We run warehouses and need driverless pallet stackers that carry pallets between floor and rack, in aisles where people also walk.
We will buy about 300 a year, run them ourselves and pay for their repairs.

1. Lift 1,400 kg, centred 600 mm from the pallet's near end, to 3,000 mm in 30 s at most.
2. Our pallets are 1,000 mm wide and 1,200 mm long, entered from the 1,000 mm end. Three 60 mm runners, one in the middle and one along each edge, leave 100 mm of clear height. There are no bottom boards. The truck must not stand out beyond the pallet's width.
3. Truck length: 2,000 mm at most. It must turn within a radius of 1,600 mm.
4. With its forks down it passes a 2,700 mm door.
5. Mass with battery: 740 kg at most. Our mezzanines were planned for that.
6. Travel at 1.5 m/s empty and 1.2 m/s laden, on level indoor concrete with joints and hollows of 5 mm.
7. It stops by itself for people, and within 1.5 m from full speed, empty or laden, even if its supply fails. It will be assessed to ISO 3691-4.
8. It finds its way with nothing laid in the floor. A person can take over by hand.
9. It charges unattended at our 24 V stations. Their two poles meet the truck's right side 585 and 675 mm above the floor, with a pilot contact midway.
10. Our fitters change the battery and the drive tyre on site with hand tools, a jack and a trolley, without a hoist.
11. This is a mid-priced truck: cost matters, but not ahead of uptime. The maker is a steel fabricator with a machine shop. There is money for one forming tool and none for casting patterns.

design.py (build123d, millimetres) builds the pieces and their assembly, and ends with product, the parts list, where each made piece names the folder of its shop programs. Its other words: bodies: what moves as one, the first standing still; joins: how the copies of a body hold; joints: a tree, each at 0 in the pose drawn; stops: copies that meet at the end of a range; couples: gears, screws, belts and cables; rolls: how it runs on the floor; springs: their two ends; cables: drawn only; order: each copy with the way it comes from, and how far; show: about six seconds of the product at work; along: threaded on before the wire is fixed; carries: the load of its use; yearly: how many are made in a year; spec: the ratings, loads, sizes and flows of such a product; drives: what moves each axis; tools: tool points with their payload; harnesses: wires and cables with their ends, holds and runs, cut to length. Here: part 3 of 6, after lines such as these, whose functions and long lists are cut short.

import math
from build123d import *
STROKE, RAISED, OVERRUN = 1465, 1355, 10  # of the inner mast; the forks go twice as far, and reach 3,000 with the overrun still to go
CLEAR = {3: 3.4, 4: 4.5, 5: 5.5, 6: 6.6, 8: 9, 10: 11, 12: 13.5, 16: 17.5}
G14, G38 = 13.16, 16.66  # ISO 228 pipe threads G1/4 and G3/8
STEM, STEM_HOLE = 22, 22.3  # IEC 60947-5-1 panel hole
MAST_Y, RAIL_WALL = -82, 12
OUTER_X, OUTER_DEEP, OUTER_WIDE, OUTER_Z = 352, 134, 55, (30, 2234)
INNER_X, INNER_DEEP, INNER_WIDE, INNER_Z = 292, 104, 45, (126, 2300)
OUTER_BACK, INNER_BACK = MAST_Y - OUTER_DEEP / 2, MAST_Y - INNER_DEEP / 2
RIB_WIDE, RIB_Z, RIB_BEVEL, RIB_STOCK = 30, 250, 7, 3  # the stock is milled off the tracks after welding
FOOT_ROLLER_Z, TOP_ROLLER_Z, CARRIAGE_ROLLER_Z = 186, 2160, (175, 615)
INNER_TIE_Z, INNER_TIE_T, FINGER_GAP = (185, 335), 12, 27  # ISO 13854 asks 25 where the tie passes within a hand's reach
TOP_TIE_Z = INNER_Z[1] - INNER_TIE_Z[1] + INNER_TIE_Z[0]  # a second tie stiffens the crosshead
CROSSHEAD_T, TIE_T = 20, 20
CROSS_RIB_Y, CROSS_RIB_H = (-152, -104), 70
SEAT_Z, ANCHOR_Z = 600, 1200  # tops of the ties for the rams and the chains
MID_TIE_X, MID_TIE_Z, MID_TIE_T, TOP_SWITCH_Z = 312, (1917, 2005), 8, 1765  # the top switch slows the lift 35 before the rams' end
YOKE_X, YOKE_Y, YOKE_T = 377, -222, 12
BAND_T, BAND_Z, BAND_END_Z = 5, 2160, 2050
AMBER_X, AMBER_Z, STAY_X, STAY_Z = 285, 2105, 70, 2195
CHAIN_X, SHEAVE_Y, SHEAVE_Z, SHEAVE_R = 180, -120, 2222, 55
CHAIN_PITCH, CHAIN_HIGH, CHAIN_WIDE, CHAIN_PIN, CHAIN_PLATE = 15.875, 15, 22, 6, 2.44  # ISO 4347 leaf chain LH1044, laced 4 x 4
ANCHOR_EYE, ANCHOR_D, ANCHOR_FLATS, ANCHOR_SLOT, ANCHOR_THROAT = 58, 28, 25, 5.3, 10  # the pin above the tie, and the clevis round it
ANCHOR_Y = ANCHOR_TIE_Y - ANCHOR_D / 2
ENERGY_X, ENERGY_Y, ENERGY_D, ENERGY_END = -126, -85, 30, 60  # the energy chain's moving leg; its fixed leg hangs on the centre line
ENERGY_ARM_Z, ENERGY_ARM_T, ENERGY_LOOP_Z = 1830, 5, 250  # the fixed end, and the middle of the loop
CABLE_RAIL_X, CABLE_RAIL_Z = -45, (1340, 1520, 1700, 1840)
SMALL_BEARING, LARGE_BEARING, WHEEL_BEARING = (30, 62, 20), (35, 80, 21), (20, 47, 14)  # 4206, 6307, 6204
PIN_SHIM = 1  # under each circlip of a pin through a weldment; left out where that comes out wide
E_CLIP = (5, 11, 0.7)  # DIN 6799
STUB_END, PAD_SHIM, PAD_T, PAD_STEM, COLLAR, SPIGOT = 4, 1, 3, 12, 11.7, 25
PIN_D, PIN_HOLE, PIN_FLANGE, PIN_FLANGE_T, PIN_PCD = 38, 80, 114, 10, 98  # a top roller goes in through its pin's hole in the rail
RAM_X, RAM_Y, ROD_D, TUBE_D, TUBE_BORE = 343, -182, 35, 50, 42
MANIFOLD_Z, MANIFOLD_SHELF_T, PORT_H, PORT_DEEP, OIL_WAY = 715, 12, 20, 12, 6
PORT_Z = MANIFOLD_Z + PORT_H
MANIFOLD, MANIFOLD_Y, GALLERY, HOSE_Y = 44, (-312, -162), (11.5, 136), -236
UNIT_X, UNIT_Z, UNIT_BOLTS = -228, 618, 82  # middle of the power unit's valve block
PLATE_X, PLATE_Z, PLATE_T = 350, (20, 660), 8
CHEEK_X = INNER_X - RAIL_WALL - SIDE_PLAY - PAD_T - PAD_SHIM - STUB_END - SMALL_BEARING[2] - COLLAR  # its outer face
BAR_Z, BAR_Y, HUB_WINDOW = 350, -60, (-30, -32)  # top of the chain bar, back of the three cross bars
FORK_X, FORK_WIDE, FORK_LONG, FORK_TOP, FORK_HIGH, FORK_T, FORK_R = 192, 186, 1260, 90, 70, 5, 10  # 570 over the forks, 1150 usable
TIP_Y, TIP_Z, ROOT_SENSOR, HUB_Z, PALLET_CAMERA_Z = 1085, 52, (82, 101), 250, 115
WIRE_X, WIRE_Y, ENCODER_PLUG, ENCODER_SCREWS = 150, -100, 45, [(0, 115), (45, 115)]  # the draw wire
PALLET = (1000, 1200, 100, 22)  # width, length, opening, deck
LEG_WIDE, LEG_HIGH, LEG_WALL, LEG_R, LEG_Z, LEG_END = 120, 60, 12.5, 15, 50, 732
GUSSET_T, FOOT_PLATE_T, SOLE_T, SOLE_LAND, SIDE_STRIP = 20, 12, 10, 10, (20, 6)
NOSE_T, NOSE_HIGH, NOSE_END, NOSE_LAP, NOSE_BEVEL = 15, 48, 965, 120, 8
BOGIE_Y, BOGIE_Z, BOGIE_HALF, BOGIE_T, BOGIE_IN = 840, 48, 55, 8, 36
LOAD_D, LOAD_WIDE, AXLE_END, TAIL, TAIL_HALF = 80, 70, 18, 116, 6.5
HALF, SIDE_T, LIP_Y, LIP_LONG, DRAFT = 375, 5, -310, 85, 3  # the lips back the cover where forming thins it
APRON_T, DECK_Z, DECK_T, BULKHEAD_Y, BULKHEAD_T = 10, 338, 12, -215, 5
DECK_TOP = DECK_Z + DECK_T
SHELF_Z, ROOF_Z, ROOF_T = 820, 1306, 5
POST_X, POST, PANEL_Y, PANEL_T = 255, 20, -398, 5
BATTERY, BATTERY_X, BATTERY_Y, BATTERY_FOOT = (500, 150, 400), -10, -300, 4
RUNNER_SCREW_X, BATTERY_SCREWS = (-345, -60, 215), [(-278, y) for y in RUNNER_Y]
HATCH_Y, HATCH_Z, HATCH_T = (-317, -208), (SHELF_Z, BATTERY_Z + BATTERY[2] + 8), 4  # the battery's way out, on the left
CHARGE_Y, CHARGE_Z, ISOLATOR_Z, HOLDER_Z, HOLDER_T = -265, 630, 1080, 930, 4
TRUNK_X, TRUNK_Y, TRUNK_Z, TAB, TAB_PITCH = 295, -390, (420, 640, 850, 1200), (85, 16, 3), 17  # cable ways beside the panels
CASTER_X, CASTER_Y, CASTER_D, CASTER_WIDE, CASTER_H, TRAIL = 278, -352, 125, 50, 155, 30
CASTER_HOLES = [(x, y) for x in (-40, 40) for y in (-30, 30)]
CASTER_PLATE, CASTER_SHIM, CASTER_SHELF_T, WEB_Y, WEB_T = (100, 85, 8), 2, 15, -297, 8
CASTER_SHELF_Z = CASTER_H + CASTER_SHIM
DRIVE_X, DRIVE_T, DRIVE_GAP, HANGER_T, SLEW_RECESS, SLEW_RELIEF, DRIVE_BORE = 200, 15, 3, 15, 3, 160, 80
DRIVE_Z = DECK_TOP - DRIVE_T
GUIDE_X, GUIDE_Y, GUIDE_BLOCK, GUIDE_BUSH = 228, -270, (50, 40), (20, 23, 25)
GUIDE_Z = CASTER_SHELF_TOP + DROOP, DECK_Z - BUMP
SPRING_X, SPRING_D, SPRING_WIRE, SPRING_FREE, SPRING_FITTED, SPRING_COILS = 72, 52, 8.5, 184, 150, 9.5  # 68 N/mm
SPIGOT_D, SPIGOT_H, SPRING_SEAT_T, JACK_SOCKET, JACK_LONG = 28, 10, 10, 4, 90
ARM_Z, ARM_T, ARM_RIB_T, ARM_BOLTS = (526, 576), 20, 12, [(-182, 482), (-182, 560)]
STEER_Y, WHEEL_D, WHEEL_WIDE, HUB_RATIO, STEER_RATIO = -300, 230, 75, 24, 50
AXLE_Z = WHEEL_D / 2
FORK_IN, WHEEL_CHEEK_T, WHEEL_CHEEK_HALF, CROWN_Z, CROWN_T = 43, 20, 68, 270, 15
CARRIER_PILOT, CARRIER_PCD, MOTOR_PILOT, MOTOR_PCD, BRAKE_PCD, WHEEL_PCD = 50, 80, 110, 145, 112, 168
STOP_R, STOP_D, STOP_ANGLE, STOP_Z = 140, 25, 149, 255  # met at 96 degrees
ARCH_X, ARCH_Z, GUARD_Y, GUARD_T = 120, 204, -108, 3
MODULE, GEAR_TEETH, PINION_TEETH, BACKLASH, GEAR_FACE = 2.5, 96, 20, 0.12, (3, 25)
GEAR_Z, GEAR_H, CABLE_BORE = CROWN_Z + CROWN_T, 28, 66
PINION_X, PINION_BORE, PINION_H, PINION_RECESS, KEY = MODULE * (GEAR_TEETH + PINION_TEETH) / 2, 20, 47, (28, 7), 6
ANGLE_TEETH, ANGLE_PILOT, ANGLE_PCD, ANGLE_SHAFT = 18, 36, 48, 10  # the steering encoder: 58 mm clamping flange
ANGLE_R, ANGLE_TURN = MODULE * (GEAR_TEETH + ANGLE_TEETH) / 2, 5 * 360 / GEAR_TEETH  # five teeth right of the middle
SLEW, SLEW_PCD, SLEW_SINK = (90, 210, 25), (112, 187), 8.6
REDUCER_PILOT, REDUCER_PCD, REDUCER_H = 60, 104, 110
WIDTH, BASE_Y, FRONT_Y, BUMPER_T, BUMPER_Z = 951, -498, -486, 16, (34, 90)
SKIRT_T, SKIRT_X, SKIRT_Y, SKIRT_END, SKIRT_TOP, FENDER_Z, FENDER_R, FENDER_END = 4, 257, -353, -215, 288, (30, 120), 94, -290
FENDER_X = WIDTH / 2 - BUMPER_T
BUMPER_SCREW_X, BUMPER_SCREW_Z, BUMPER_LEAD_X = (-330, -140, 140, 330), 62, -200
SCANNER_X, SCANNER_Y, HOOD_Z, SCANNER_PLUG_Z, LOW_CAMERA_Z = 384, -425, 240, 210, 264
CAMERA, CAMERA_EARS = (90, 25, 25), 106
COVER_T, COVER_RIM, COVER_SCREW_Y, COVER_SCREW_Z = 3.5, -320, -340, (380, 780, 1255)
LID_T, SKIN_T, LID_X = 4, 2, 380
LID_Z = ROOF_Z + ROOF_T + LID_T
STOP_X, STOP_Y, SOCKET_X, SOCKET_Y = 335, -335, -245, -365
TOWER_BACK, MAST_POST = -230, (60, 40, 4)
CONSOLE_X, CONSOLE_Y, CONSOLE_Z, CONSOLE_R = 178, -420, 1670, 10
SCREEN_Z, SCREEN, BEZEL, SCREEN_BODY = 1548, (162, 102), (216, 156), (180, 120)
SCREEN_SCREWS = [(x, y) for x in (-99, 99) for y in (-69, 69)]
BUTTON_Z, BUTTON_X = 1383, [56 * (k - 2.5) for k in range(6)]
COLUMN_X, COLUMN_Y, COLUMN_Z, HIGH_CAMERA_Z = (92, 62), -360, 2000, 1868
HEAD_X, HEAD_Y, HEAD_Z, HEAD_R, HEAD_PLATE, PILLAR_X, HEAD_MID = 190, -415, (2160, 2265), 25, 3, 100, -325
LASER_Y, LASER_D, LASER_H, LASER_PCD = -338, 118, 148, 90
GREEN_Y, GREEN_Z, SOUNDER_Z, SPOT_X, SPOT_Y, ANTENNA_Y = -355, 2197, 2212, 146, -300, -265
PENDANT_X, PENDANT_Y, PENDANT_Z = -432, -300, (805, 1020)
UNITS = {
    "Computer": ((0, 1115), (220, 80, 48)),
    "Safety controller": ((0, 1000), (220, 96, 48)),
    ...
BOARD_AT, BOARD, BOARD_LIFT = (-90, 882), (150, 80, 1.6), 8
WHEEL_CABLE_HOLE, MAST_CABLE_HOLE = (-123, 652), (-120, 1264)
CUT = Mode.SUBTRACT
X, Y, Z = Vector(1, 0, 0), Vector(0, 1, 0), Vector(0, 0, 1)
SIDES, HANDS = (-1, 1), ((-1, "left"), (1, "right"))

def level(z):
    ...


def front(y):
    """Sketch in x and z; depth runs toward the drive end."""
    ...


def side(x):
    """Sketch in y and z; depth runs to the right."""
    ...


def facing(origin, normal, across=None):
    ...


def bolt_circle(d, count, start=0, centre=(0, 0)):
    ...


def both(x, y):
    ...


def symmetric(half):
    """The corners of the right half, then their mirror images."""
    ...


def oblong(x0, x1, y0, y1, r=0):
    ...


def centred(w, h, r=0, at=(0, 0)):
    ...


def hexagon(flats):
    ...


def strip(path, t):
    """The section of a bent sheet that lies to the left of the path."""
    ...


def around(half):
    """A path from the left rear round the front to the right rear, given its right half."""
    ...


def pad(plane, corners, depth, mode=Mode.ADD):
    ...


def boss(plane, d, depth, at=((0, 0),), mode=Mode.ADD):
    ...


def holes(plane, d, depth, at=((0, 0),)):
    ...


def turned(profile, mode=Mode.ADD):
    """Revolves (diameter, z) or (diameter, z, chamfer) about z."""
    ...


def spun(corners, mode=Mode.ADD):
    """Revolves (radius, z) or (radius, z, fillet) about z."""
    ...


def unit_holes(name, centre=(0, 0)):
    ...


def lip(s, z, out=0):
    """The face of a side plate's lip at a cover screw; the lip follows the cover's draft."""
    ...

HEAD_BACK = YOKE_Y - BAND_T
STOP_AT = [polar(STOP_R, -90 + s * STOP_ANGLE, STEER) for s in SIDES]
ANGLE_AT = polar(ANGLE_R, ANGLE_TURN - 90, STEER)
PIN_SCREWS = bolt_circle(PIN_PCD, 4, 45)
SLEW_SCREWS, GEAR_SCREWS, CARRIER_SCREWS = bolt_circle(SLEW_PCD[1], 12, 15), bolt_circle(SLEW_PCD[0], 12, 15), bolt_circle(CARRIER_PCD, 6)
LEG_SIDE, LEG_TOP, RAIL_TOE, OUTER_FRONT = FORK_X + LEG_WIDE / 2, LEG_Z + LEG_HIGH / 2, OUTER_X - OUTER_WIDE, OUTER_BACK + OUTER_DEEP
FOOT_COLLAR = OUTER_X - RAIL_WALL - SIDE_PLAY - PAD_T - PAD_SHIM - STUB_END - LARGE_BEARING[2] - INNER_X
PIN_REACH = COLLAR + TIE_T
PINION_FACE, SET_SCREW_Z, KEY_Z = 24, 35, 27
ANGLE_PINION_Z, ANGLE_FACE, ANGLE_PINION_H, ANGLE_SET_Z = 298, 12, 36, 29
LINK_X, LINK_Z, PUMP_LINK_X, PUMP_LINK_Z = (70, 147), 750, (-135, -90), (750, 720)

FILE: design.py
def make_chain_end():
    """The first links of a leaf chain, its plates in the order 1-2-2-2-1; the rest is drawn as a cable, without its mass."""
    inner, outer = [(-3, 2), (1, 2)], [(-4, 1), (-1, 2), (3, 1)]  # each pack's first plate, and its count
    with BuildPart() as chain:
        for k in range(3):
            link = centred(CHAIN_HIGH, CHAIN_PITCH + CHAIN_HIGH, CHAIN_HIGH / 2, (0, (k + 0.5) * CHAIN_PITCH))
            for first, count in outer if k % 2 else inner:
                pad(side(first * CHAIN_PLATE), link, count * CHAIN_PLATE)
        for first, count in inner:  # the end plates are round and swing on the pin; drawn standing in the anchor's slots
            pad(side(first * CHAIN_PLATE), oblong(-CHAIN_HIGH / 2, CHAIN_HIGH / 2, -ANCHOR_THROAT, 0), count * CHAIN_PLATE)
        boss(side(-CHAIN_WIDE / 2), CHAIN_PIN, CHAIN_WIDE, [(0, k * CHAIN_PITCH) for k in (1, 2, 3)])
        holes(side(-CHAIN_WIDE / 2), CHAIN_PIN, CHAIN_WIDE)
    return chain.part


def make_chain_pin():
    d, (groove, _, t), z = CHAIN_PIN - 0.1, E_CLIP, -ANCHOR_FLATS - 0.2
    with BuildPart() as pin:
        turned([(0, -ANCHOR_FLATS - 4), (d, -ANCHOR_FLATS - 4, 0.6), (d, z - t - 0.05), (groove, z - t - 0.05), (groove, z), (d, z), (d, 0), (10, 0), (10, 2), (0, 2)])
    return pin.part


def make_chain_pin_clip():
    groove, d, t = E_CLIP
    with BuildPart() as clip:
        turned([(groove, 0), (d, 0), (d, t), (groove, t)])
        pad(Plane.XY, centred(d, 4.1, 0, (d / 2, 0)), t, CUT)
    return clip.part


# ---- Bought running gear and drives


def make_load_roller():
    d, wide, half = WHEEL_BEARING[1] - 0.01, WHEEL_BEARING[2], LOAD_WIDE / 2
    with BuildPart() as roller:
        turned([(d, -half), (LOAD_D, -half, 3), (LOAD_D, half, 3), (d, half), (d, half - wide), (d - 6, half - wide), (d - 6, wide - half), (d, wide - half)])
    return roller.part


def make_caster_plate():
    with BuildPart() as plate:
        pad(Plane.XY, centred(*CASTER_PLATE), -6)
        turned([(0, -6), (58, -6), (58, -12), (14, -12), (14, -20.2), (24, -20.2), (24, -24), (0, -24)])
        holes(Plane.XY, CLEAR[8], -6, CASTER_HOLES)
    return plate.part


def make_caster_fork():
    half, axle = CASTER_WIDE / 2 + 7, CASTER_D / 2 - CASTER_H
    with BuildPart() as fork:
        pad(front(80), strip([(half, -120), (half, -15, 8), (-half, -15, 8), (-half, -120)], 5), 160)
        pad(side(-half), [(-32, -15), (-32, -30, 10), (TRAIL - 10, axle - 16, 14), (TRAIL + 18, axle - 16, 14), (34, -15)], 2 * half, Mode.INTERSECT)
        boss(level(-15), 48, 3)
        holes(level(-21), 14.2, 10)
        boss(side(-half), 12, 2 * half, [(TRAIL, axle)])
    return fork.part


def make_caster_wheel():
    r, half = CASTER_D / 2, CASTER_WIDE / 2
    flank = [(6.1, half + 1.8), (16, half + 1.8), (18, 8), (r - 18, 8), (r - 15, half), (r, half, 7)]
    with BuildPart() as wheel:
        spun([*flank, *((c[0], -c[1], *c[2:]) for c in reversed(flank))])
    return wheel.part


HUB_D, HUB_FLANGE, WHEEL_SCREWS, WHEEL_SCREW_Z = 150, (20, 30), bolt_circle(WHEEL_PCD, 6), -25


def make_drive_wheel():
    half = WHEEL_WIDE / 2
    with BuildPart() as wheel:
        turned([(HUB_D, -half, 1), (196, -half), (196, half), (188, half), (188, HUB_FLANGE[0]), (HUB_D, HUB_FLANGE[0], 1)])
        holes(level(-half), CLEAR[8], WHEEL_WIDE, WHEEL_SCREWS)
        holes(level(WHEEL_SCREW_Z), 14, -half, WHEEL_SCREWS)
    return wheel.part


def make_drive_tyre():
    half = WHEEL_WIDE / 2
    with BuildPart() as tyre:
        spun([(98, -half), (WHEEL_D / 2, 2 - half, 6), (WHEEL_D / 2, half - 2, 6), (98, half)])
    return tyre.part


def make_hub_carrier():
    """One of the two standing ends of the hub reducer."""
    pilot = CARRIER_PILOT - 0.04
    with BuildPart() as carrier:
        turned([(32, 12.1), (100, 12.1), (100, HUB_FLANGE[1] + 0.1), (108, HUB_FLANGE[1] + 0.1), (108, FORK_IN), (pilot, FORK_IN), (pilot, FORK_IN + 15, 1), (32, FORK_IN + 15)])
        holes(level(FORK_IN), 8, -18, CARRIER_SCREWS)
    return carrier.part


def make_hub_ring():
    z0, z1 = HUB_FLANGE
    with BuildPart() as ring:
        turned([(100.1, -z1), (HUB_D - 0.05, -z1, 1), (HUB_D - 0.05, z0), (186, z0), (186, z1), (100.1, z1)])
        holes(level(z0), 8, z1 - z0, WHEEL_SCREWS)
    return ring.part


def keyed(z0, z1, d, mode=Mode.ADD, play=0):
    """A shaft end with its key, or the bore that takes it."""
    boss(level(z0), d + play, z1 - z0, mode=mode)
    pad(level(z0), oblong(0, d / 2 + 2.5 + play, -KEY / 2, KEY / 2), z1 - z0, mode)


def make_hub_sun_shaft():
    with BuildPart() as shaft:
        boss(level(-46), 31.9, 92)
        boss(level(-12), 99, 24)  # the room of the planet stages
        keyed(46, 90, 19)
        boss(level(90), 12, BRAKE_LONG - 5)  # for the speed encoder
        keyed(-46, -10, 19, CUT, 0.03)
    return shaft.part


def servo_case(frame, long, pilot, pcd, screw, shaft):
    """A square servo motor with its flange face on z = 0."""
    with_corners_cut = bolt_circle(min(frame - 1, pcd - 1.8 * screw - 1) / math.cos(math.pi / 8), 8, 22.5)
    pad(Plane.XY, centred(frame, frame, frame / 14), 1.5 * screw)
    pad(Plane.XY, with_corners_cut, long)
    boss(Plane.XY, pilot - 0.04, -3)
    boss(level(long), 0.55 * frame, 10)  # encoder
    holes(Plane.XY, CLEAR[screw], 1.5 * screw, bolt_circle(pcd, 4, 45))
    holes(level(14), 0.55 * frame + 1, long - 28)
    holes(level(-3), shaft + 0.1, long)


def servo_rotor(frame, long, shaft, key):
    boss(level(14.1), 0.55 * frame, long - 28.2)
    boss(level(key[1]), shaft, long - 4 - key[1])
    keyed(*key, shaft)


TRACTION_FRAME, TRACTION_LONG, STEERING_LONG = 120, 105, 118  # each is 10 longer over its encoder
PHASE_FACE, PHASE_STUDS, MOTOR_SOCKET = side(24), [(67, z) for z in (40, 58, 76)], facing((-15, 60, 62), Y)


def make_traction_motor():
    with BuildPart() as motor:
        servo_case(TRACTION_FRAME, TRACTION_LONG, MOTOR_PILOT, MOTOR_PCD, 8, 19)
        pad(level(30), oblong(-4, 24, 55, 76, 3), 56)  # terminal block
        boss(PHASE_FACE, 6, 12, PHASE_STUDS)
        boss(MOTOR_SOCKET, 13, -4)
        socket(MOTOR_SOCKET, "M8")
    return motor.part


def make_traction_rotor():
    with BuildPart() as rotor:
        servo_rotor(TRACTION_FRAME, TRACTION_LONG, 19, (-50, -18))
    return rotor.part


BRAKE_D, BRAKE_LONG, SPEED_SCREWS = 128, 57, both(35, 0)
BRAKE_SOCKET = facing((0, BRAKE_D / 2 + 1, 42), Y)


def make_brake():
    with BuildPart() as brake:
        turned([(32, 0), (BRAKE_D, 0), (BRAKE_D, 7), (BRAKE_D - 4, 7), (BRAKE_D - 4, 20), (BRAKE_D, 20), (BRAKE_D, BRAKE_LONG, 2), (32, BRAKE_LONG), (32, 14), (97, 14), (97, 7), (32, 7)])
        holes(Plane.XY, CLEAR[6], BRAKE_LONG, bolt_circle(BRAKE_PCD, 3, 30))
        holes(level(BRAKE_LONG), 4, -8, SPEED_SCREWS)
        boss(BRAKE_SOCKET, 13, -4)
        socket(BRAKE_SOCKET, "M8")
    return brake.part


def make_brake_disc():
    with BuildPart() as disc:
        turned([(0, 7), (95, 7), (95, 14), (30, 14), (30, 27), (0, 27)])
        keyed(7, 27, 19, CUT, 0.03)
    return disc.part


ENCODER_D, ENCODER_H = 58, 42
ANGLE_SOCKET, SPEED_SOCKET = facing((-ENCODER_D / 2 - 3, 0, 28), -X), facing((0, ENCODER_D / 2 + 1, 11), Y)


def make_speed_encoder():
    """Its hollow shaft is clamped on the sun shaft's end, and is drawn as a bore."""
    with BuildPart() as encoder:
        pad(Plane.XY, centred(80, 14, 3), 2)
        turned([(0, 0), (ENCODER_D, 0), (ENCODER_D, ENCODER_H, 2), (0, ENCODER_H)])
        holes(Plane.XY, 12.1, 24)
        holes(Plane.XY, CLEAR[4], 2, SPEED_SCREWS)
        boss(SPEED_SOCKET, 13, -4)
        socket(SPEED_SOCKET, "M8")
    return encoder.part


def make_angle_encoder():
    bore = ANGLE_SHAFT + 0.1
    with BuildPart() as encoder:
        turned([(bore, -10), (ANGLE_PILOT - 0.04, -10, 0.5), (ANGLE_PILOT - 0.04, 0), (ENCODER_D, 0), (ENCODER_D, ENCODER_H, 2), (0, ENCODER_H), (0, 20.1), (30.1, 20.1), (30.1, 13.9), (bore, 13.9)])
        boss(ANGLE_SOCKET, 17, -8)
        socket(ANGLE_SOCKET, "M12")
        holes(Plane.XY, 4, 8, bolt_circle(ANGLE_PCD, 3, 45))
    return encoder.part


def make_angle_encoder_shaft():
    d = ANGLE_SHAFT - 0.02
    with BuildPart() as shaft:
        turned([(0, -30), (d, -30, 0.5), (d, 14), (30, 14), (30, 20), (0, 20)])
        pad(level(-30), oblong(-d, d, -d, 1 - ANGLE_SHAFT / 2), 18, CUT)
    return shaft.part


def make_slewing_outer_ring():
    with BuildPart() as ring:
        turned([(150, 0), (SLEW[1], 0, 1), (SLEW[1], SLEW[2], 1), (150, SLEW[2]), (150, 18), (161, SLEW[2] / 2), (150, 7)])
        holes(Plane.XY, CLEAR[8], SLEW[2], SLEW_SCREWS)
        holes(Plane.XY, 14, SLEW_SINK, SLEW_SCREWS)
    return ring.part


def make_slewing_inner_ring():
    with BuildPart() as ring:
        turned([(SLEW[0], 0, 1), (149.8, 0), (149.8, 7), (160.8, SLEW[2] / 2), (149.8, 18), (149.8, SLEW[2]), (SLEW[0], SLEW[2], 1)])
        holes(Plane.XY, 8, SLEW[2], GEAR_SCREWS)
    return ring.part


STEERING_PCD = 70
PINION_Z, OUTPUT_END = GEAR_Z + GEAR_FACE[0] - 1, PINION_RECESS[1] + 0.5


def make_steering_reducer():
    with BuildPart() as reducer:
        pad(Plane.XY, centred(86, 86, 6), 10)
        turned([(0, -10), (REDUCER_PILOT - 0.04, -10, 1), (REDUCER_PILOT - 0.04, 0), (82, 0), (82, REDUCER_H, 1), (0, REDUCER_H)])
        turned([(0, -10), (26.1, -10), (26.1, 20), (60, 20), (60, 70), (50, 70), (50, 80.1), (30.1, 80.1), (30.1, 95), (50, 95), (50, REDUCER_H), (0, REDUCER_H)], CUT)
        holes(Plane.XY, CLEAR[6], 10, bolt_circle(REDUCER_PCD, 4, 45))
        holes(level(REDUCER_H), 5, -12, bolt_circle(STEERING_PCD, 4, 45))
    return reducer.part


def make_steering_output():
    """The planet carrier with its shaft; z = 0 is the pinion's underside."""
    flange = DECK_TOP - PINION_Z
    with BuildPart() as shaft:
        turned([(0, OUTPUT_END), (PINION_BORE - 0.02, OUTPUT_END, 1), (PINION_BORE - 0.02, PINION_H), (26, PINION_H), (26, flange + 20), (59.8, flange + 20), (59.8, flange + 69.9), (0, flange + 69.9)])
        pad(side(PINION_BORE / 2 - 3.5), centred(KEY, 32, KEY / 2, (0, KEY_Z)), KEY, CUT)
        holes(level(OUTPUT_END), 6, 16)  # DIN 332 D
    return shaft.part


def make_steering_input():
    with BuildPart() as hub:
        turned([(0, 70 - REDUCER_H), (49.9, 70 - REDUCER_H), (49.9, -30), (30, -30), (30, -6), (0, -6)])
        keyed(-31, -6, 14, CUT, 0.03)
    return hub.part


def make_steering_motor():
    with BuildPart() as motor:
        servo_case(62, STEERING_LONG, 50, STEERING_PCD, 5, 14)
        pad(level(80), oblong(25, 38, -12, 12, 2), 32)  # lead outlet
    return motor.part


def make_steering_rotor():
    with BuildPart() as rotor:
        servo_rotor(62, STEERING_LONG, 14, (-30, -7))
    return rotor.part


# ---- Bought hydraulics

UNIT_Y, BLOCK = BULKHEAD_Y - BULKHEAD_T - 70, (140, 38)
TIE_BOLTS, TANK_SCREWS = bolt_circle(96, 2, 90), bolt_circle(136, 4, 45)


def make_valve_block():
    wide, high = BLOCK
    with BuildPart() as block:
        pad(level(-high / 2), oblong(-wide / 2, wide / 2, -60, wide / 2, 3), high)
        holes(front(wide / 2), 10, 18, both(UNIT_BOLTS / 2, 0))
        holes(side(wide / 2), G38, -14, [(HOSE_Y - UNIT_Y, 0)])
        pad(facing((wide / 2, -20, 0), X), hexagon(20), 30)  # relief valve
        pad(facing((-wide / 2, 35, 0), -X), hexagon(22), 8)  # check valve
        boss(front(-60), 22, 4, [(-35, 0)])  # gauge port
        holes(side(-wide / 2), 20, 14, [(-25, 0)])
        holes(level(high / 2), 6, -12, TIE_BOLTS)
        holes(level(-high / 2), 6, 12, TANK_SCREWS)
    return block.part


def make_oil_tank():
    top = -BLOCK[1] / 2
    with BuildPart() as tank:
        pad(level(top - 238), centred(240, 135), 206)
        fillet(tank.edges(), 14)
        boss(level(top), 106, -34)
        pad(level(top), centred(114, 114, 8), -5)
        boss(level(top - 5), 10, -6, TANK_SCREWS)
        boss(level(top), 6, 10, TANK_SCREWS)
        boss(level(top - 34), 28, 24, [(-90, 30)])  # filler
        for x in (-45, 45):
            pad(front(-67.5), centred(44, 125, 8, (x, top - 135)), -3, CUT)
    return tank.part


PUMP_FACE, PUMP_STUDS = front(-32), [(x, 157) for x in (72, 102)]  # the studs look toward the drive end, where a socket spanner comes from


def make_pump_motor():
    with BuildPart() as motor:
        turned([(0, BLOCK[1] / 2), (112, BLOCK[1] / 2), (112, 140), (114, 140), (114, 189, 8), (0, 189)])
        boss(level(BLOCK[1] / 2), 6, -10, TIE_BOLTS)
        boss(level(183), 10, 10, TIE_BOLTS)
        pad(PUMP_FACE, oblong(40, 118, 142, 172, 6), -52)  # terminal block
        boss(PUMP_FACE, 8, 16, PUMP_STUDS)
    return motor.part


def make_lowering_valve():
    with BuildPart() as coil:
        pad(side(-BLOCK[0] / 2), centred(36, 36, 5, (-25, 0)), -46)
        pad(facing((-BLOCK[0] / 2 - 46, -25, 0), -X), hexagon(17), 10)
        pad(level(18), centred(22, 24, 3, (-93, -25)), 14)
        boss(side(-BLOCK[0] / 2), 20, 12, [(-25, 0)])
    return coil.part


def make_adapter(thread):
    with BuildPart() as adapter:
        turned([(0, -10), (thread, -10, 1), (thread, 0), (G14, 0), (G14, 18, 1), (0, 18)])
        pad(Plane.XY, hexagon(18 if thread == G14 else 22), 7)
        holes(level(-10), OIL_WAY, 28)
    return adapter.part


HOSE_SEAT = 9  # from a port's face to the rim of the swivel nut
HOSE_NUT, ELBOW_R, FERRULE, HOSE_STRAIGHT = 17, 18, 22, 20
HOSE_LEG = ELBOW_R + FERRULE + HOSE_STRAIGHT
RAM_HOSE = RAM_X - MANIFOLD - 2 * HOSE_SEAT
RAM_HOSE_ENDS = side(0), facing((RAM_HOSE, 0, SEAT_Z - MANIFOLD_Z), -X)
SUPPLY_HOSE_ENDS = facing((UNIT_X + BLOCK[0] / 2 + HOSE_SEAT, HOSE_Y, UNIT_Z), X), facing((0, MANIFOLD_Y[0] - HOSE_SEAT, PORT_Z), -Y)

def hose(ends, way):
    """Both ends turn one way, by an elbow where they need one, and a half circle joins them."""
    reach = max(end.origin.dot(way) for end in ends) + HOSE_LEG
    corners = [end.offset(HOSE_NUT + ELBOW_R).origin for end in ends]
    a, b = (p + way * (reach - p.dot(way)) for p in corners)
    with BuildLine() as path:
        for end, corner, top in zip(ends, corners, (a, b)):
            if end.z_dir == way:
                Line(end.origin, top)
            else:
                FilletPolyline(end.origin, corner, top, radius=ELBOW_R)
        ThreePointArc(a, (a + b) / 2 + way * ((b - a).length / 2), b)
    with BuildSketch(ends[0]) as section:
        Circle(6.5)
        Circle(OIL_WAY / 2, mode=CUT)
    sweep(section.sketch, path=path.wires()[0])
    for end, corner in zip(ends, corners):
        ferrule = end.offset(HOSE_NUT) if end.z_dir == way else facing(corner + way * ELBOW_R, way)
        pad(end, hexagon(19), HOSE_NUT)
        boss(ferrule, 17, FERRULE)
        holes(end, G14, 9)
        holes(end, OIL_WAY, HOSE_NUT)
        holes(ferrule, OIL_WAY, FERRULE)


def make_ram_hose():
    """Its bow, of 105 radius, takes up the change of length under pressure."""
    with BuildPart() as line:
        hose(RAM_HOSE_ENDS, Z)
    return line.part


def make_supply_hose():
    """Bent to 77 inside; EN 857 2SC allows 75."""
    with BuildPart() as line:
        hose(SUPPLY_HOSE_ENDS, X)
    return line.part


# ---- Bought sensors, lamps and controls

SCANNER_H = 108
SCANNER_SOCKET, CAMERA_SOCKET, SCREEN_SOCKET = facing((0, 44, SCANNER_PLUG_Z - FENDER_Z[1]), Y), facing((0, -CAMERA[1] / 2, -13), -Y), facing((30, 0, -32), -Z)


def make_scanner():
    with BuildPart() as scanner:
        spun([(0, 0), (43, 0), (43, 48, 3), (31, 50), (38, 82), (42, 82), (42, SCANNER_H, 5), (0, SCANNER_H)])
        pad(Plane.XY, oblong(-24, 24, 20, 44, 4), SCANNER_H - 6)
        holes(Plane.XY, 5, 10, both(25, 0))
        socket(SCANNER_SOCKET, "M12")
    return scanner.part


def make_navigation_laser():
    """Hangs under the head from z = 0."""
    r = LASER_D / 2
    with BuildPart() as laser:
        spun([(0, 0), (r, 0), (r, -70, 3), (r - 6, -72), (r - 4, -122), (r, -124, 1), (r, -LASER_H, 8), (0, -LASER_H)])
        holes(Plane.XY, 5, -10, bolt_circle(LASER_PCD, 4, 45))
        socket(Plane.XY, "M12")
    return laser.part


def make_depth_camera():
    """Its ears lie behind the wall at z = 0."""
    wide, high, deep = CAMERA
    with BuildPart() as camera:
        pad(level(6), centred(wide, high, 9), -deep)
        pad(Plane.XY, centred(CAMERA_EARS + 12, high - 5, 5), -7)
        holes(Plane.XY, 4, -7, both(CAMERA_EARS / 2, 0))
        holes(level(6), 9, -1, [(x, 0) for x in (-30, -8, 18, 32)])
        socket(CAMERA_SOCKET, "USB-C")
    return camera.part


def make_screen():
    with BuildPart() as screen:
        pad(Plane.XY, centred(*BEZEL, 8), 10)
        chamfer(screen.edges().group_by(Axis.Z)[-1], 2)
        pad(level(10), centred(*SCREEN), -1.5, CUT)
        pad(Plane.XY, centred(*SCREEN_BODY, 4), -32)
        holes(Plane.XY, 4, 7.5, SCREEN_SCREWS)
        socket(SCREEN_SOCKET, "USB-C")
    return screen.part


def make_screen_glass():
    with BuildPart() as glass:
        pad(level(8.5), centred(*SCREEN), 1.2)
    return glass.part


STEM_LONG, PANEL_NUT_H = 16, 6


def stem():
    boss(Plane.XY, STEM, -STEM_LONG)


def make_push_button():
    with BuildPart() as button:
        turned([(0, 0), (28, 0), (28, 4, 1.5), (20, 4), (20, 3), (19, 3), (19, 5, 0.5), (0, 5)])
        stem()
    return button.part


def make_mode_selector():
    with BuildPart() as selector:
        turned([(0, 0), (28, 0), (28, 4, 1.5), (0, 4)])
        pad(level(4), centred(6, 22, 2), 12)
        stem()
    return selector.part


def make_stop_button():
    with BuildPart() as body:
        turned([(0, 0), (50, 0), (50, 2), (30, 2), (30, 12), (18, 12), (18, 20), (0, 20)])
        stem()
    return body.part


def make_stop_mushroom():
    with BuildPart() as head:
        spun([(0, 20), (20, 20, 2), (20, 38, 10), (0, 38)])
    return head.part


def make_lamp(d, high):
    with BuildPart() as lamp:
        spun([(0, 0), (d / 2, 0), (d / 2, 5), (d / 2 - 2, 5), (d / 2 - 3, high, min(high - 7, d / 3)), (0, high)])
        stem()
    return lamp.part


def make_sounder():
    with BuildPart() as sounder:
        turned([(0, 0), (64, 0), (64, 12, 3), (0, 12)])
        holes(level(12), 5, -3, [(0, 0), *bolt_circle(20, 6), *bolt_circle(40, 12)])
        stem()
    return sounder.part


def make_spot_lamp():
    """Hangs on its stalk and throws a blue spot on the floor ahead."""
    with BuildPart() as lamp:
        turned([(0, 0), (28, 0), (28, 5), (16, 5), (16, 42), (0, 42)])
        beam = facing((0, 0, 52), (0, math.cos(math.radians(25)), math.sin(math.radians(25))))
        boss(beam.offset(-22), 40, 48)
        holes(beam.offset(26), 32, -3)
        stem()
    return lamp.part


def make_pendant_socket():
    """A panel socket with its hooded plug, which looks toward the drive end."""
    with BuildPart() as hood:
        pad(Plane.XY, oblong(-48, 52, -70, 25, 10), 30)
        fillet(hood.edges().group_by(Axis.Z)[-1], 6)
        boss(front(-70), 16, 12, [(-12, 15)])
        stem()
    return hood.part


PENDANT_H, PENDANT_DEEP = PENDANT_Z[1] - PENDANT_Z[0], 50
PENDANT_MAGNETS = [(0, HOLDER_Z - PENDANT_Z[0] + s * 32) for s in SIDES]


def make_pendant():
    with BuildPart() as pendant:
        pad(Plane.XY, symmetric([(20, 0, 12), (38, 90, 150), (36, PENDANT_H, 26)]), PENDANT_DEEP)
        fillet(pendant.edges().group_by(Axis.Z)[-1], 8)
        boss(level(PENDANT_DEEP), 16, 3, [p for z in (65, 92, 119) for p in both(12, z)])
        boss(front(0), 16, 14, [(0, PENDANT_DEEP / 2)])
        holes(Plane.XY, 30.2, 5, PENDANT_MAGNETS)
    return pendant.part


def make_pendant_magnet():
    with BuildPart() as magnet:
        boss(Plane.XY, 30, 5)
    return magnet.part


def make_pendant_stop():
    with BuildPart() as head:
        spun([(0, 0), (9, 0), (9, 8), (16, 8), (16, 20, 7), (0, 20)])
    return head.part


def make_bumper():
    low, high = BUMPER_Z
    path = around([(FENDER_X, BASE_Y, FENDER_R), (FENDER_X, FENDER_END - 12)])
    with BuildPart() as bumper:
        pad(level(low), strip(path, -5), high - low)
        pad(level(low + 5), strip(path, -12), high - low - 10)
        pad(level(low + 13), strip(path, -BUMPER_T), high - low - 26)
        holes(front(BASE_Y), 5, 8, [(x, BUMPER_SCREW_Z) for x in BUMPER_SCREW_X])
    return bumper.part


def make_barrel_sensor(d, below, above):
    """A threaded barrel with its lock nut on z = 0; turning it sets its gap."""
    with BuildPart() as sensor:
        turned([(0, -below), (d, -below, 0.5), (d, above, 1), (0, above)])
        pad(Plane.XY, hexagon(d + 5), 4)
    return sensor.part


TOP_SWITCH_LONG = INNER_BACK - INNER_TIE_T - 5 - BULKHEAD_Y - MID_TIE_T


def make_top_switch():
    with BuildPart() as switch:
        pad(Plane.XY, centred(40, 40, 4), 6)
        boss(Plane.XY, 26, TOP_SWITCH_LONG)
        holes(Plane.XY, CLEAR[5], 6, [(s * 13, -s * 13) for s in SIDES])
    return switch.part


ENCODER_Z, WIRE_OUT = (99, 179), 187


def make_height_encoder():
    """A draw-wire drum; y = 0 lies on the apron."""
    with BuildPart() as encoder:
        pad(front(0), oblong(-20, 64, *ENCODER_Z, 8), -72)
        boss(level(WIRE_OUT), 10, ENCODER_Z[1] - WIRE_OUT, [(0, WIRE_Y - OUTER_BACK)])
        holes(front(0), 6, -12, ENCODER_SCREWS)
    return encoder.part


def make_wire_eye():
    with BuildPart() as eye:
        turned([(0, -12), (6, -12), (6, 14, 2), (0, 14)])
        pad(Plane.XY, hexagon(10), 5)
    return eye.part


def make_pallet():
    wide, long, opening, deck = PALLET
    with BuildPart() as pallet:
        for x in (-(wide - 60) / 2, 0, (wide - 60) / 2):
            pad(Plane.XY, centred(60, long, 0, (x, long / 2)), -opening)
        for k in range(9):
            pad(Plane.XY, centred(wide, 120, 0, (0, 60 + k * (long - 120) / 8)), deck)
    return pallet.part


# ---- Bought electrics

MOUTHS = {"M12": (12, 12, 6), "M8": (8, 8, 4), "USB-C": (9, 4, 2), "USB-A": (13, 6, 0), "RJ45": (14, 13.5, 0), "SMA": (6, 6, 3), "Micro-Fit": (13.5, 7.5, 0), "Mini-Fit": (14, 10.5, 0),
          "XT60": (16, 8.5, 0), "MR60": (19.5, 8.5, 0), "SB175": (55, 26, 0)}


def socket(plane, plug):
    """A shrouded socket whose mouth stands 3 out of the plane."""
    w, h, r = MOUTHS[plug.split()[0]]
    pad(plane, centred(w + 3, h + 3, r + 1.5), 3)
    pad(plane.offset(3), centred(w, h, r), -3, CUT)  # only its mouth is drawn


# Sockets of a unit: the side that each looks out of, its place along that side, and its plug
SOCKETS = {
    "Computer": {"carriage": (Y, -88, "RJ45"), "laser": (Y, -60, "RJ45"), "aerial": (Y, -35, "SMA"), "screen": (Y, 35, "USB-C"), "high camera": (Y, 5, "USB-A"), "low camera": (-X, 0, "USB-A"),
                 "bus": (X, 0, "Micro-Fit 2x2")},
    "Safety controller": {"left stop": (-X, 33, "M8 4"), "pendant": (-X, 12, "M8 8"), "left scanner": (-X, -10, "M8 8"), "bumper": (-X, -32, "M8 3"),
                          "right stop": (X, 33, "M8 4"), "bus": (X, 12, "Micro-Fit 2x2"), "right scanner": (X, -10, "M8 8"), "outputs": (X, -32, "Micro-Fit 2x4"),
                          "mode": (-X, 23, "M8 4"), "angle": (-X, -21, "M8 6"), "speed": (X, -21, "M8 6"), "brake": (X, 1, "M8 4")},
    "Converter": {"supply": (X, 0, "Mini-Fit 2x2")},
    "Contactor": {"coil": (X, -15, "Micro-Fit 2x1")},
    "Fuse box": {"control": (Y, 75, "Mini-Fit 2x2"), "ways": (Y, 42, "Mini-Fit 2x4"), "steering": (-Y, 65, "XT60")},
    "Pump drive": {"control": (Y, 0, "Micro-Fit 2x1")},
    "Traction drive": {"encoder": (Y, 20, "Micro-Fit 2x3"), "control": (X, 35, "Micro-Fit 2x3")},
    "Steering drive": {"supply": (Y, -30, "XT60"), "control": (Y, 10, "Micro-Fit 2x3"), "motor": (-Y, -10, "MR60"), "encoder": (-Y, 20, "Micro-Fit 2x3")},
    "Carriage hub": {"left root": (-Y, -45, "M8 3"), "right root": (-Y, 45, "M8 3"), "left tip": (-X, -20, "M8 3"), "right tip": (X, -20, "M8 3"), "camera": (-Y, 0, "USB-C"),
                     "mast": (Y, HUB_WINDOW[0], "M12 8")},
}
SOCKET_Z, UPPER_ROW_Z, UPPER_ROW, HUB = 24, 41, ("mode", "angle", "speed", "brake"), (130, 60, 40)
# M8 studs on a unit's face
STUDS = {
    "Contactor": {"out": (LINK_X[1] - UNITS["Contactor"][0][0], 15), "in": (18, 15)},
    "Fuse box": {"in": (LINK_X[0] - UNITS["Fuse box"][0][0], 15), "live": (55, -15), "traction": (10, -15), "minus": (-10, 15), "traction minus": (-25, -15),
                 "pump": (PUMP_LINK_X[1] - UNITS["Fuse box"][0][0], 15), "pump minus": (PUMP_LINK_X[1] - UNITS["Fuse box"][0][0], -15)},
    "Pump drive": {"plus": (PUMP_LINK_X[0] - UNITS["Pump drive"][0][0], 15), "minus": (PUMP_LINK_X[0] - UNITS["Pump drive"][0][0], -15), "M+": (-26, -15), "M-": (2, -15)},
    "Traction drive": {"U": (-65, 40), "V": (-40, 40), "W": (-15, 40), "plus": (85, 10), "minus": (58, 10)},
}


def socket_plane(name, key):
    w, h, _ = HUB if name == "Carriage hub" else UNITS[name][1]
    out, along, _ = SOCKETS[name][key]
    row = Y if out.X else X
    return Plane(Vector(out.X * w / 2, out.Y * h / 2, UPPER_ROW_Z if key in UPPER_ROW else SOCKET_Z) + row * along, row, out)


def enclosure(name, size, screws):
    w, h, deep = size
    pad(Plane.XY, centred(w, h + 24, 4), 3)
    pad(Plane.XY, centred(w, h, 3), deep)
    holes(Plane.XY, CLEAR[4], 3, screws)
    for key, (_, _, plug) in SOCKETS[name].items():
        socket(socket_plane(name, key), plug)


def make_unit(name):
    w, h, deep = UNITS[name][1]
    with BuildPart() as unit:
        enclosure(name, (w, h, deep), unit_holes(name))
        if name in STUDS:
            boss(level(deep), 8, 13, list(STUDS[name].values()))
        else:
            with BuildSketch(level(deep)):  # cooling ribs
                with GridLocations(12, 0, (w - 16) // 12, 1):
                    Rectangle(6, h)
            extrude(amount=-4, mode=CUT)
    return unit.part


HUB_SCREWS = both(HUB[0] / 2 - 10, HUB[1] / 2 + 6)


def make_carriage_hub():
    with BuildPart() as hub:
        enclosure("Carriage hub", HUB, HUB_SCREWS)
    return hub.part


BATTERY_PLUG_Y, BATTERY_PLUG_Z, CHARGE_PLUG_Z = 10, 364, 84
BATTERY_DATA, BATTERY_PILOT = facing((-BATTERY[0] / 2, -20, 290), -X), facing((BATTERY[0] / 2, 58, 50), X)


def make_battery():
    wide, deep, high = BATTERY
    with BuildPart() as battery:
        pad(Plane.XY, centred(wide, deep, 6), high)
        pad(level(high), centred(wide - 24, deep - 24, 6), -2, CUT)
        pad(Plane.XY, oblong(-wide / 2 - 30, 0, -deep / 2, deep / 2, 6), BATTERY_FOOT)
        holes(Plane.XY, CLEAR[6], BATTERY_FOOT, [(x - BATTERY_X, y - BATTERY_Y) for x, y in BATTERY_SCREWS])
        pad(front(8), strip([(-wide / 2, 25), (-wide / 2 - 36, 25, 10), (-wide / 2 - 36, 135, 10), (-wide / 2, 135)], 6), 16)  # a low handle, so that it slides and doesn't tip
        for z in (BATTERY_PLUG_Z, CHARGE_PLUG_Z):
            socket(facing((wide / 2, BATTERY_PLUG_Y, z), X), "SB175")
        for plane in (BATTERY_DATA, BATTERY_PILOT):
            socket(plane, "M8")
    return battery.part


ISOLATOR_DEEP, ISOLATOR_STEM = 34, 13


def make_isolator():
    """Its body lies behind the wall from z = 0."""
    with BuildPart() as switch:
        pad(Plane.XY, centred(56, 70, 8), -ISOLATOR_DEEP)
        boss(level(-ISOLATOR_DEEP), 8, -13, [(0, -18), (0, 18)])
        boss(Plane.XY, STEM, ISOLATOR_STEM)
        holes(level(ISOLATOR_STEM), 6, -9)
    return switch.part


def make_isolator_knob():
    """Screwed to the switch's square spindle; spindle and screw are drawn as one stud."""
    with BuildPart() as knob:
        boss(Plane.XY, 6, -8)
        boss(Plane.XY, 36, 3)
        pad(level(3), centred(8, 34, 3), 10)
    return knob.part


POLES, POLE_LONG, PILOT_LONG = [(0, -45), (0, 45)], 60, 16


def make_charging_block():
    with BuildPart() as block:
        pad(Plane.XY, centred(70, 190, 8), 8)
        for pole in POLES:
            pad(level(8), centred(50, POLE_LONG, 3, pole), -3, CUT)
        pad(level(8), centred(50, PILOT_LONG, 3), -3, CUT)
        pad(Plane.XY, centred(28, 120, 8), -14)
        holes(level(-14), 8, 22, [*POLES, (0, 0)])
        holes(Plane.XY, CLEAR[5], 8, [(0, s * 85) for s in SIDES])
    return block.part


def make_charging_contact(long):
    with BuildPart() as contact:
        pad(level(5), centred(50, long, 3), 4)
        boss(level(5), 8, -38)
    return contact.part


# ---- Where each copy stands


def at(origin, normal=Z, across=None):
    return Location(facing(origin, normal, across))


def on(places, points, z=0, flip=False):
    """Places at the points of each given place's own plane, looking along its z or against it."""
    return [place * Location((x, y, z), (180 * flip, 0, 0)) for place in places for x, y in points]


def shifted(places, z, flip=False):
    return on(places, [(0, 0)], z, flip)


def upright(x, t, y=0, z=0):
    """A plate in y and z, of thickness t, whose middle is at x."""
    return at((x - t / 2, y, z), X)


def lying(z, t):
    """A level plate on the right, and the same one turned over on the left."""
    return [Pos(0, 0, z + t) * Rot(0, 180, 0), Pos(0, 0, z)]


HOME, MAST, CARRIAGE = Location(), Pos(0, 0, RAISED), Pos(0, 0, 2 * RAISED)
TURNED_ROUND = {-1: Rot(0, 0, 180), 1: HOME}
LUG_X = CHAIN_X + SMALL_BEARING[2] / 2 + COLLAR
CHEEK_FACE = FORK_IN + WHEEL_CHEEK_T
PANEL_FACE = PANEL_Y - PANEL_T

carriage_rollers = [CARRIAGE * at((s * (CHEEK_X + COLLAR), MAST_Y, z), X * s) for s in SIDES for z in CARRIAGE_ROLLER_Z]
top_rollers = [at((s * (OUTER_X - PIN_REACH), MAST_Y, TOP_ROLLER_Z), X * -s) for s in SIDES]
foot_rollers = [MAST * at((s * (INNER_X + FOOT_COLLAR), MAST_Y, FOOT_ROLLER_Z), X * s) for s in SIDES]
sheaves = [MAST * at((s * (LUG_X - COLLAR), SHEAVE_Y, SHEAVE_Z), X * -s) for s in SIDES]
stub_ends = shifted(carriage_rollers + top_rollers, SMALL_BEARING[2] + STUB_END) + shifted(foot_rollers, LARGE_BEARING[2] + STUB_END)
small_bearings = carriage_rollers + top_rollers + sheaves
anchors = [Pos(s * CHAIN_X, ANCHOR_Y, ANCHOR_Z) for s in SIDES] + [CARRIAGE * Pos(s * CHAIN_X, SHEAVE_Y + SHEAVE_R, BAR_Z) for s in SIDES]
energy_ends = [at((0, ENERGY_Y, ENERGY_ARM_Z), -Z), CARRIAGE * at((ENERGY_X, ENERGY_Y, BAR_Z - TIE_T), -Z)]
glands = [Pos(0, ENERGY_Y, ENERGY_ARM_Z + ENERGY_ARM_T), CARRIAGE * Pos(ENERGY_X, ENERGY_Y, BAR_Z)]
rams = [Pos(s * RAM_X, RAM_Y, 0) * TURNED_ROUND[-s] for s in SIDES]
rods = [MAST * place for place in rams]
bogies = [at((s * FORK_X, BOGIE_Y, BOGIE_Z), X) for s in SIDES]
load_rollers = [at((s * FORK_X, BOGIE_Y + k * BOGIE_HALF, LOAD_D / 2), X) for s in SIDES for k in SIDES]
casters = [Pos(s * CASTER_X, CASTER_Y, CASTER_H) for s in SIDES]
guide_posts = [Pos(x, y, (CASTER_SHELF_Z + DECK_TOP) / 2) for x, y in both(GUIDE_X, GUIDE_Y)]
springs = [Pos(x, y, DECK_TOP) for x, y in both(SPRING_X, STEER_Y)]
angle_encoder = on([HOME], [ANGLE_AT], DECK_TOP)
encoder_pinion = [Pos(*ANGLE_AT, ANGLE_PINION_Z) * Rot(0, 0, ANGLE_TURN)]
hatch = [Location(side(-HALF - HATCH_T))]
axle, steer = [at((0, STEER_Y, AXLE_Z), X)], [Pos(0, STEER_Y, 0)]
motor_side = [at((0, STEER_Y, AXLE_Z), -X)]
reducer = [Pos(PINION_X, STEER_Y, DECK_TOP)]
pinion = [Pos(PINION_X, STEER_Y, PINION_Z) * Rot(0, 0, 180 / PINION_TEETH)]
power_unit = [Pos(UNIT_X, UNIT_Y, UNIT_Z)]
panel_face = [Location(front(PANEL_FACE))]
board = on(panel_face, [BOARD_AT])
screen = [at((0, CONSOLE_Y, SCREEN_Z), -Y)]
cameras = [at((0, BASE_Y + SKIRT_T, LOW_CAMERA_Z), -Y), at((0, COLUMN_Y + SKIN_T, HIGH_CAMERA_Z), -Y), CARRIAGE * at((0, -PLATE_T, PALLET_CAMERA_Z), Y)]
hub = [CARRIAGE * at((0, -PLATE_T, HUB_Z), -Y)]
charger = [at((HALF, CHARGE_Y, CHARGE_Z), X)]
pendant = [at((PENDANT_X, PENDANT_Y, PENDANT_Z[0]), -Y)]
cover_seats = [Location(lip(s, z, COVER_T)) for s in SIDES for z in COVER_SCREW_Z]
stay_seats = [at((x, YOKE_Y, z), Y) for x, z in both(STAY_X, STAY_Z)]
tips = [CARRIAGE * at((s * FORK_X, TIP_Y, TIP_Z), -Y) for s in SIDES]


def facing_out(places, z):
    """Two places for each, z from its middle on either side and looking away from it."""
    return [p for place in places for p in (*shifted([place], -z, True), *shifted([place], z))]


swivels = facing_out(shifted(rods, INNER_Z[1] + CROSSHEAD_T / 2), CROSSHEAD_T / 2)

# Lamps and controls in 22 mm holes: their places, and the thickness of the wall
PANEL_MOUNTED = {
    "Push button": ([at((x, CONSOLE_Y, BUTTON_Z), -Y) for x in BUTTON_X[1:]], SKIN_T),
    "Mode selector": ([at((BUTTON_X[0], CONSOLE_Y, BUTTON_Z), -Y)], SKIN_T),
    "Stop button": ([Pos(x, y, LID_Z) for x, y in both(STOP_X, STOP_Y)], LID_T),
    "Pendant socket": ([Pos(SOCKET_X, SOCKET_Y + 20, LID_Z)], LID_T),
    "Green lamp": ([at((s * HEAD_X, GREEN_Y, GREEN_Z), X * s) for s in SIDES], SKIN_T),
    "Sounder": ([at((0, HEAD_Y, SOUNDER_Z), -Y)], SKIN_T),
    "Spot lamp": ([at((x, y, HEAD_Z[0]), -Z) for x, y in both(SPOT_X, SPOT_Y)], HEAD_PLATE),
    "Beacon": ([Pos(0, HEAD_MID, HEAD_Z[1])], HEAD_PLATE),
    "Antenna": ([Pos(-55, ANTENNA_Y, HEAD_Z[1])], HEAD_PLATE),
    "Amber lamp": ([at((x, HEAD_BACK, z), -Y) for x, z in both(AMBER_X, AMBER_Z)], BAND_T),
}

# Tabs for cable ties: what each is welded to, and its place
TABS = {
    **{f"{hand} trunk {k}": (f"Panel post-{1 + (s > 0)}", at((s * (POST_X + POST / 2), TRUNK_Y, z), X * s, Z * s)) for s, hand in HANDS for k, z in enumerate(TRUNK_Z, 1)},
    "battery": ("Panel post-1", at((-POST_X - POST / 2, TRUNK_Y + 3, 1110), -X, Y)),
    "mast": ("Panel post-1", at((POST / 2 - POST_X, TRUNK_Y + 1, MAST_CABLE_HOLE[1] - 10), X, Y)),
    "steering": ("Panel post-2", at((POST_X, PANEL_Y + POST, 470), Y, Z)),
    "axis": ("Bulkhead-1", at((10, BULKHEAD_Y - BULKHEAD_T, 570), -Y, Z)),
    "angle": ("Deck-1", Pos(-POST_X, PANEL_Y - 28, DECK_TOP)),
    **{f"{hand} roof": ("Lid-1", at((s * 22 - 50, -385, LID_Z - LID_T), -Z, Y)) for s, hand in HANDS},
    **{f"{hand} yoke": ("Head yoke-1", at((s * 258, -203, OUTER_Z[1] - YOKE_T), -Z)) for s, hand in HANDS},
    **{f"{name} side": (f"{name.title()} cheek-1", at((s * (CHEEK_FACE + TAB[1] / 2), STEER_Y - 2 * TAB_PITCH, 240), Y)) for s, name in zip(SIDES, ("motor", "brake"))},
    **{f"{hand} head": ("Head floor-1", Pos(s * 80, -300, HEAD_Z[0] + HEAD_PLATE)) for s, hand in HANDS},
    "console": ("Sensor post-1", at((12, TOWER_BACK - MAST_POST[1], 1440), -Y, Z)),
}

AT = {
    "Outer rail": [Pos(s * OUTER_X, MAST_Y, OUTER_Z[0]) * Rot(0, 0, 90 * s) for s in SIDES],
    "Leg": [at((s * FORK_X, OUTER_BACK, LEG_Z), Y) for s in SIDES],
    "Nose bar": [upright(s * FORK_X + k * (LEG_WIDE - NOSE_T) / 2, NOSE_T, BOGIE_Y, BOGIE_Z) for s in SIDES for k in SIDES],
    "Nose tie": [at((s * FORK_X, NOSE_END - 8, LEG_Z), -Y) for s in SIDES],
    "Leg gusset": [Pos(0, MAST_Y + OUTER_DEEP / 2 - GUSSET_T * (s < 0), 0) * TURNED_ROUND[s] * Location(front(0)) for s in SIDES],
    "Foot plate": lying(LEG_TOP, FOOT_PLATE_T),
    "Sole plate": lying(OUTER_Z[0] - SOLE_T, SOLE_T),
    "Side strip": [Pos(s * (OUTER_X + SIDE_STRIP[0] / 2), OUTER_BACK + SIDE_STRIP[1] / 2, OUTER_Z[0]) for s in SIDES],
    "Apron": [Location(front(OUTER_BACK))],
    "Wheel guard": [HOME],
    "Guard top": [Pos(0, 0, ARCH_Z)],
    "Deck": [Pos(0, 0, DECK_Z)],
    "Bulkhead": [Location(front(BULKHEAD_Y))],
    "Seat tie": [Pos(0, 0, SEAT_Z - TIE_T)],
    "Manifold shelf": [Pos(0, 0, MANIFOLD_Z - MANIFOLD_SHELF_T)],
    "Anchor tie": [Pos(0, 0, ANCHOR_Z - TIE_T)],
    "Head yoke": [Pos(0, 0, OUTER_Z[1] - YOKE_T)],
    "Battery shelf": [Pos(0, 0, SHELF_Z - ROOF_T)],
    "Panel post": [Pos(s * POST_X, PANEL_Y + POST / 2, DECK_TOP) for s in SIDES],
    "Roof": [Pos(0, 0, ROOF_Z)],
    "Tie tab": [place for _, place in TABS.values()],
    "Steering stop": on([HOME], STOP_AT, STOP_Z),
    "Cable rail": [Pos(CABLE_RAIL_X, 0, 0) * Location(front(BULKHEAD_Y + BULKHEAD_T))],
    "Caster shelf": lying(CASTER_SHELF_Z, CASTER_SHELF_T),
    "Caster web": [Pos(0, WEB_Y - WEB_T * (s < 0), 0) * TURNED_ROUND[s] * Location(front(0)) for s in SIDES],
    "Caster shim": casters,
    "Drive plate": [Pos(0, 0, DRIVE_Z)],
    "Guide hanger": [upright(s * (DRIVE_X - HANGER_T / 2), HANGER_T) for s in SIDES],
    "Guide block": [Pos(s * (DRIVE_X + GUIDE_BLOCK[0] / 2), GUIDE_Y, GUIDE_Z[0]) * TURNED_ROUND[s] for s in SIDES],
    "Guide bush": facing_out(on([HOME], both(GUIDE_X, GUIDE_Y), sum(GUIDE_Z) / 2), (GUIDE_Z[1] - GUIDE_Z[0]) / 2 - GUIDE_BUSH[2]),
    "Guide post": guide_posts,
    "Pin shim": facing_out(bogies, LEG_WIDE / 2) + facing_out(guide_posts, (DECK_TOP - CASTER_SHELF_Z) / 2),
    "Post circlip": facing_out(guide_posts, (DECK_TOP - CASTER_SHELF_Z) / 2 + PIN_SHIM),
    **dict.fromkeys(("Spring spigot", "Drive spring"), springs),
    "Spring seat": shifted(springs, SPRING_FITTED),
    "Jack bolt": shifted(springs, SPRING_FITTED + SPRING_SEAT_T - JACK_SOCKET + JACK_LONG),
    "Jack nut": shifted(springs, ARM_Z[1] - DECK_TOP),
    "Spring arm": [upright(s * SPRING_X, ARM_T) for s in SIDES],
    "Spring rib": [upright(s * (SPRING_X + (ARM_T + ARM_RIB_T) / 2), ARM_RIB_T) for s in SIDES],
    "Arm bolt": [at((s * (SPRING_X + ARM_T / 2 + ARM_RIB_T), y, z), X * s) for s in SIDES for y, z in ARM_BOLTS],
    "Caster plate": casters,
    "Caster fork": casters,
    "Caster wheel": [at((s * CASTER_X, CASTER_Y + TRAIL, CASTER_D / 2), X) for s in SIDES],
    "Caster screw": on(casters, CASTER_HOLES, -6, True),
    "Bogie plate": [upright(s * FORK_X + k * (BOGIE_IN + BOGIE_T / 2), BOGIE_T, BOGIE_Y, LOAD_D / 2) for s in SIDES for k in SIDES],
    "Bogie pin": bogies,
    "Bogie circlip": facing_out(bogies, LEG_WIDE / 2 + PIN_SHIM),
    "Roller axle": load_rollers,
    "Load roller": load_rollers,
    **dict.fromkeys(("Wheel bearing inner", "Wheel bearing outer"), facing_out(load_rollers, LOAD_WIDE / 2 - WHEEL_BEARING[2])),
    "Axle shim": facing_out(load_rollers, LOAD_WIDE / 2),
    "Inner rail": [MAST * Pos(s * INNER_X, MAST_Y, INNER_Z[0]) * Rot(0, 0, 90 * s) for s in SIDES],
    "Rail rib": [MAST * at((s * INNER_X, MAST_Y + k * (INNER_DEEP / 2 - RAIL_WALL), RIB_Z if s == k else INNER_Z[1]), Y * k, Z * s * k) for s in SIDES for k in SIDES],
    "Inner tie": [MAST * at((0, y, z), -Y) for y, z in ((INNER_BACK, INNER_TIE_Z[0]), (INNER_BACK + INNER_DEEP + INNER_TIE_T, TOP_TIE_Z))],
    "Crosshead": [MAST * Pos(0, 0, INNER_Z[1])],
    "Sheave lug": [MAST * upright(s * (LUG_X + TIE_T / 2), TIE_T, SHEAVE_Y, SHEAVE_Z) for s in SIDES],
    "Crosshead rib": [MAST * at((0, y + INNER_TIE_T / 2, INNER_Z[1] + CROSSHEAD_T), -Y) for y in CROSS_RIB_Y],
    "Roller stub": carriage_rollers + sheaves,
    "Foot stub": foot_rollers,
    "Flange pin": top_rollers,
    "Pin screw": on(top_rollers, PIN_SCREWS, -PIN_REACH - PIN_FLANGE_T, True),
    "Guide roller": carriage_rollers + top_rollers,
    "Foot roller": foot_rollers,
    "Sheave": sheaves,
    **dict.fromkeys(("Roller bearing inner", "Roller bearing outer"), small_bearings),
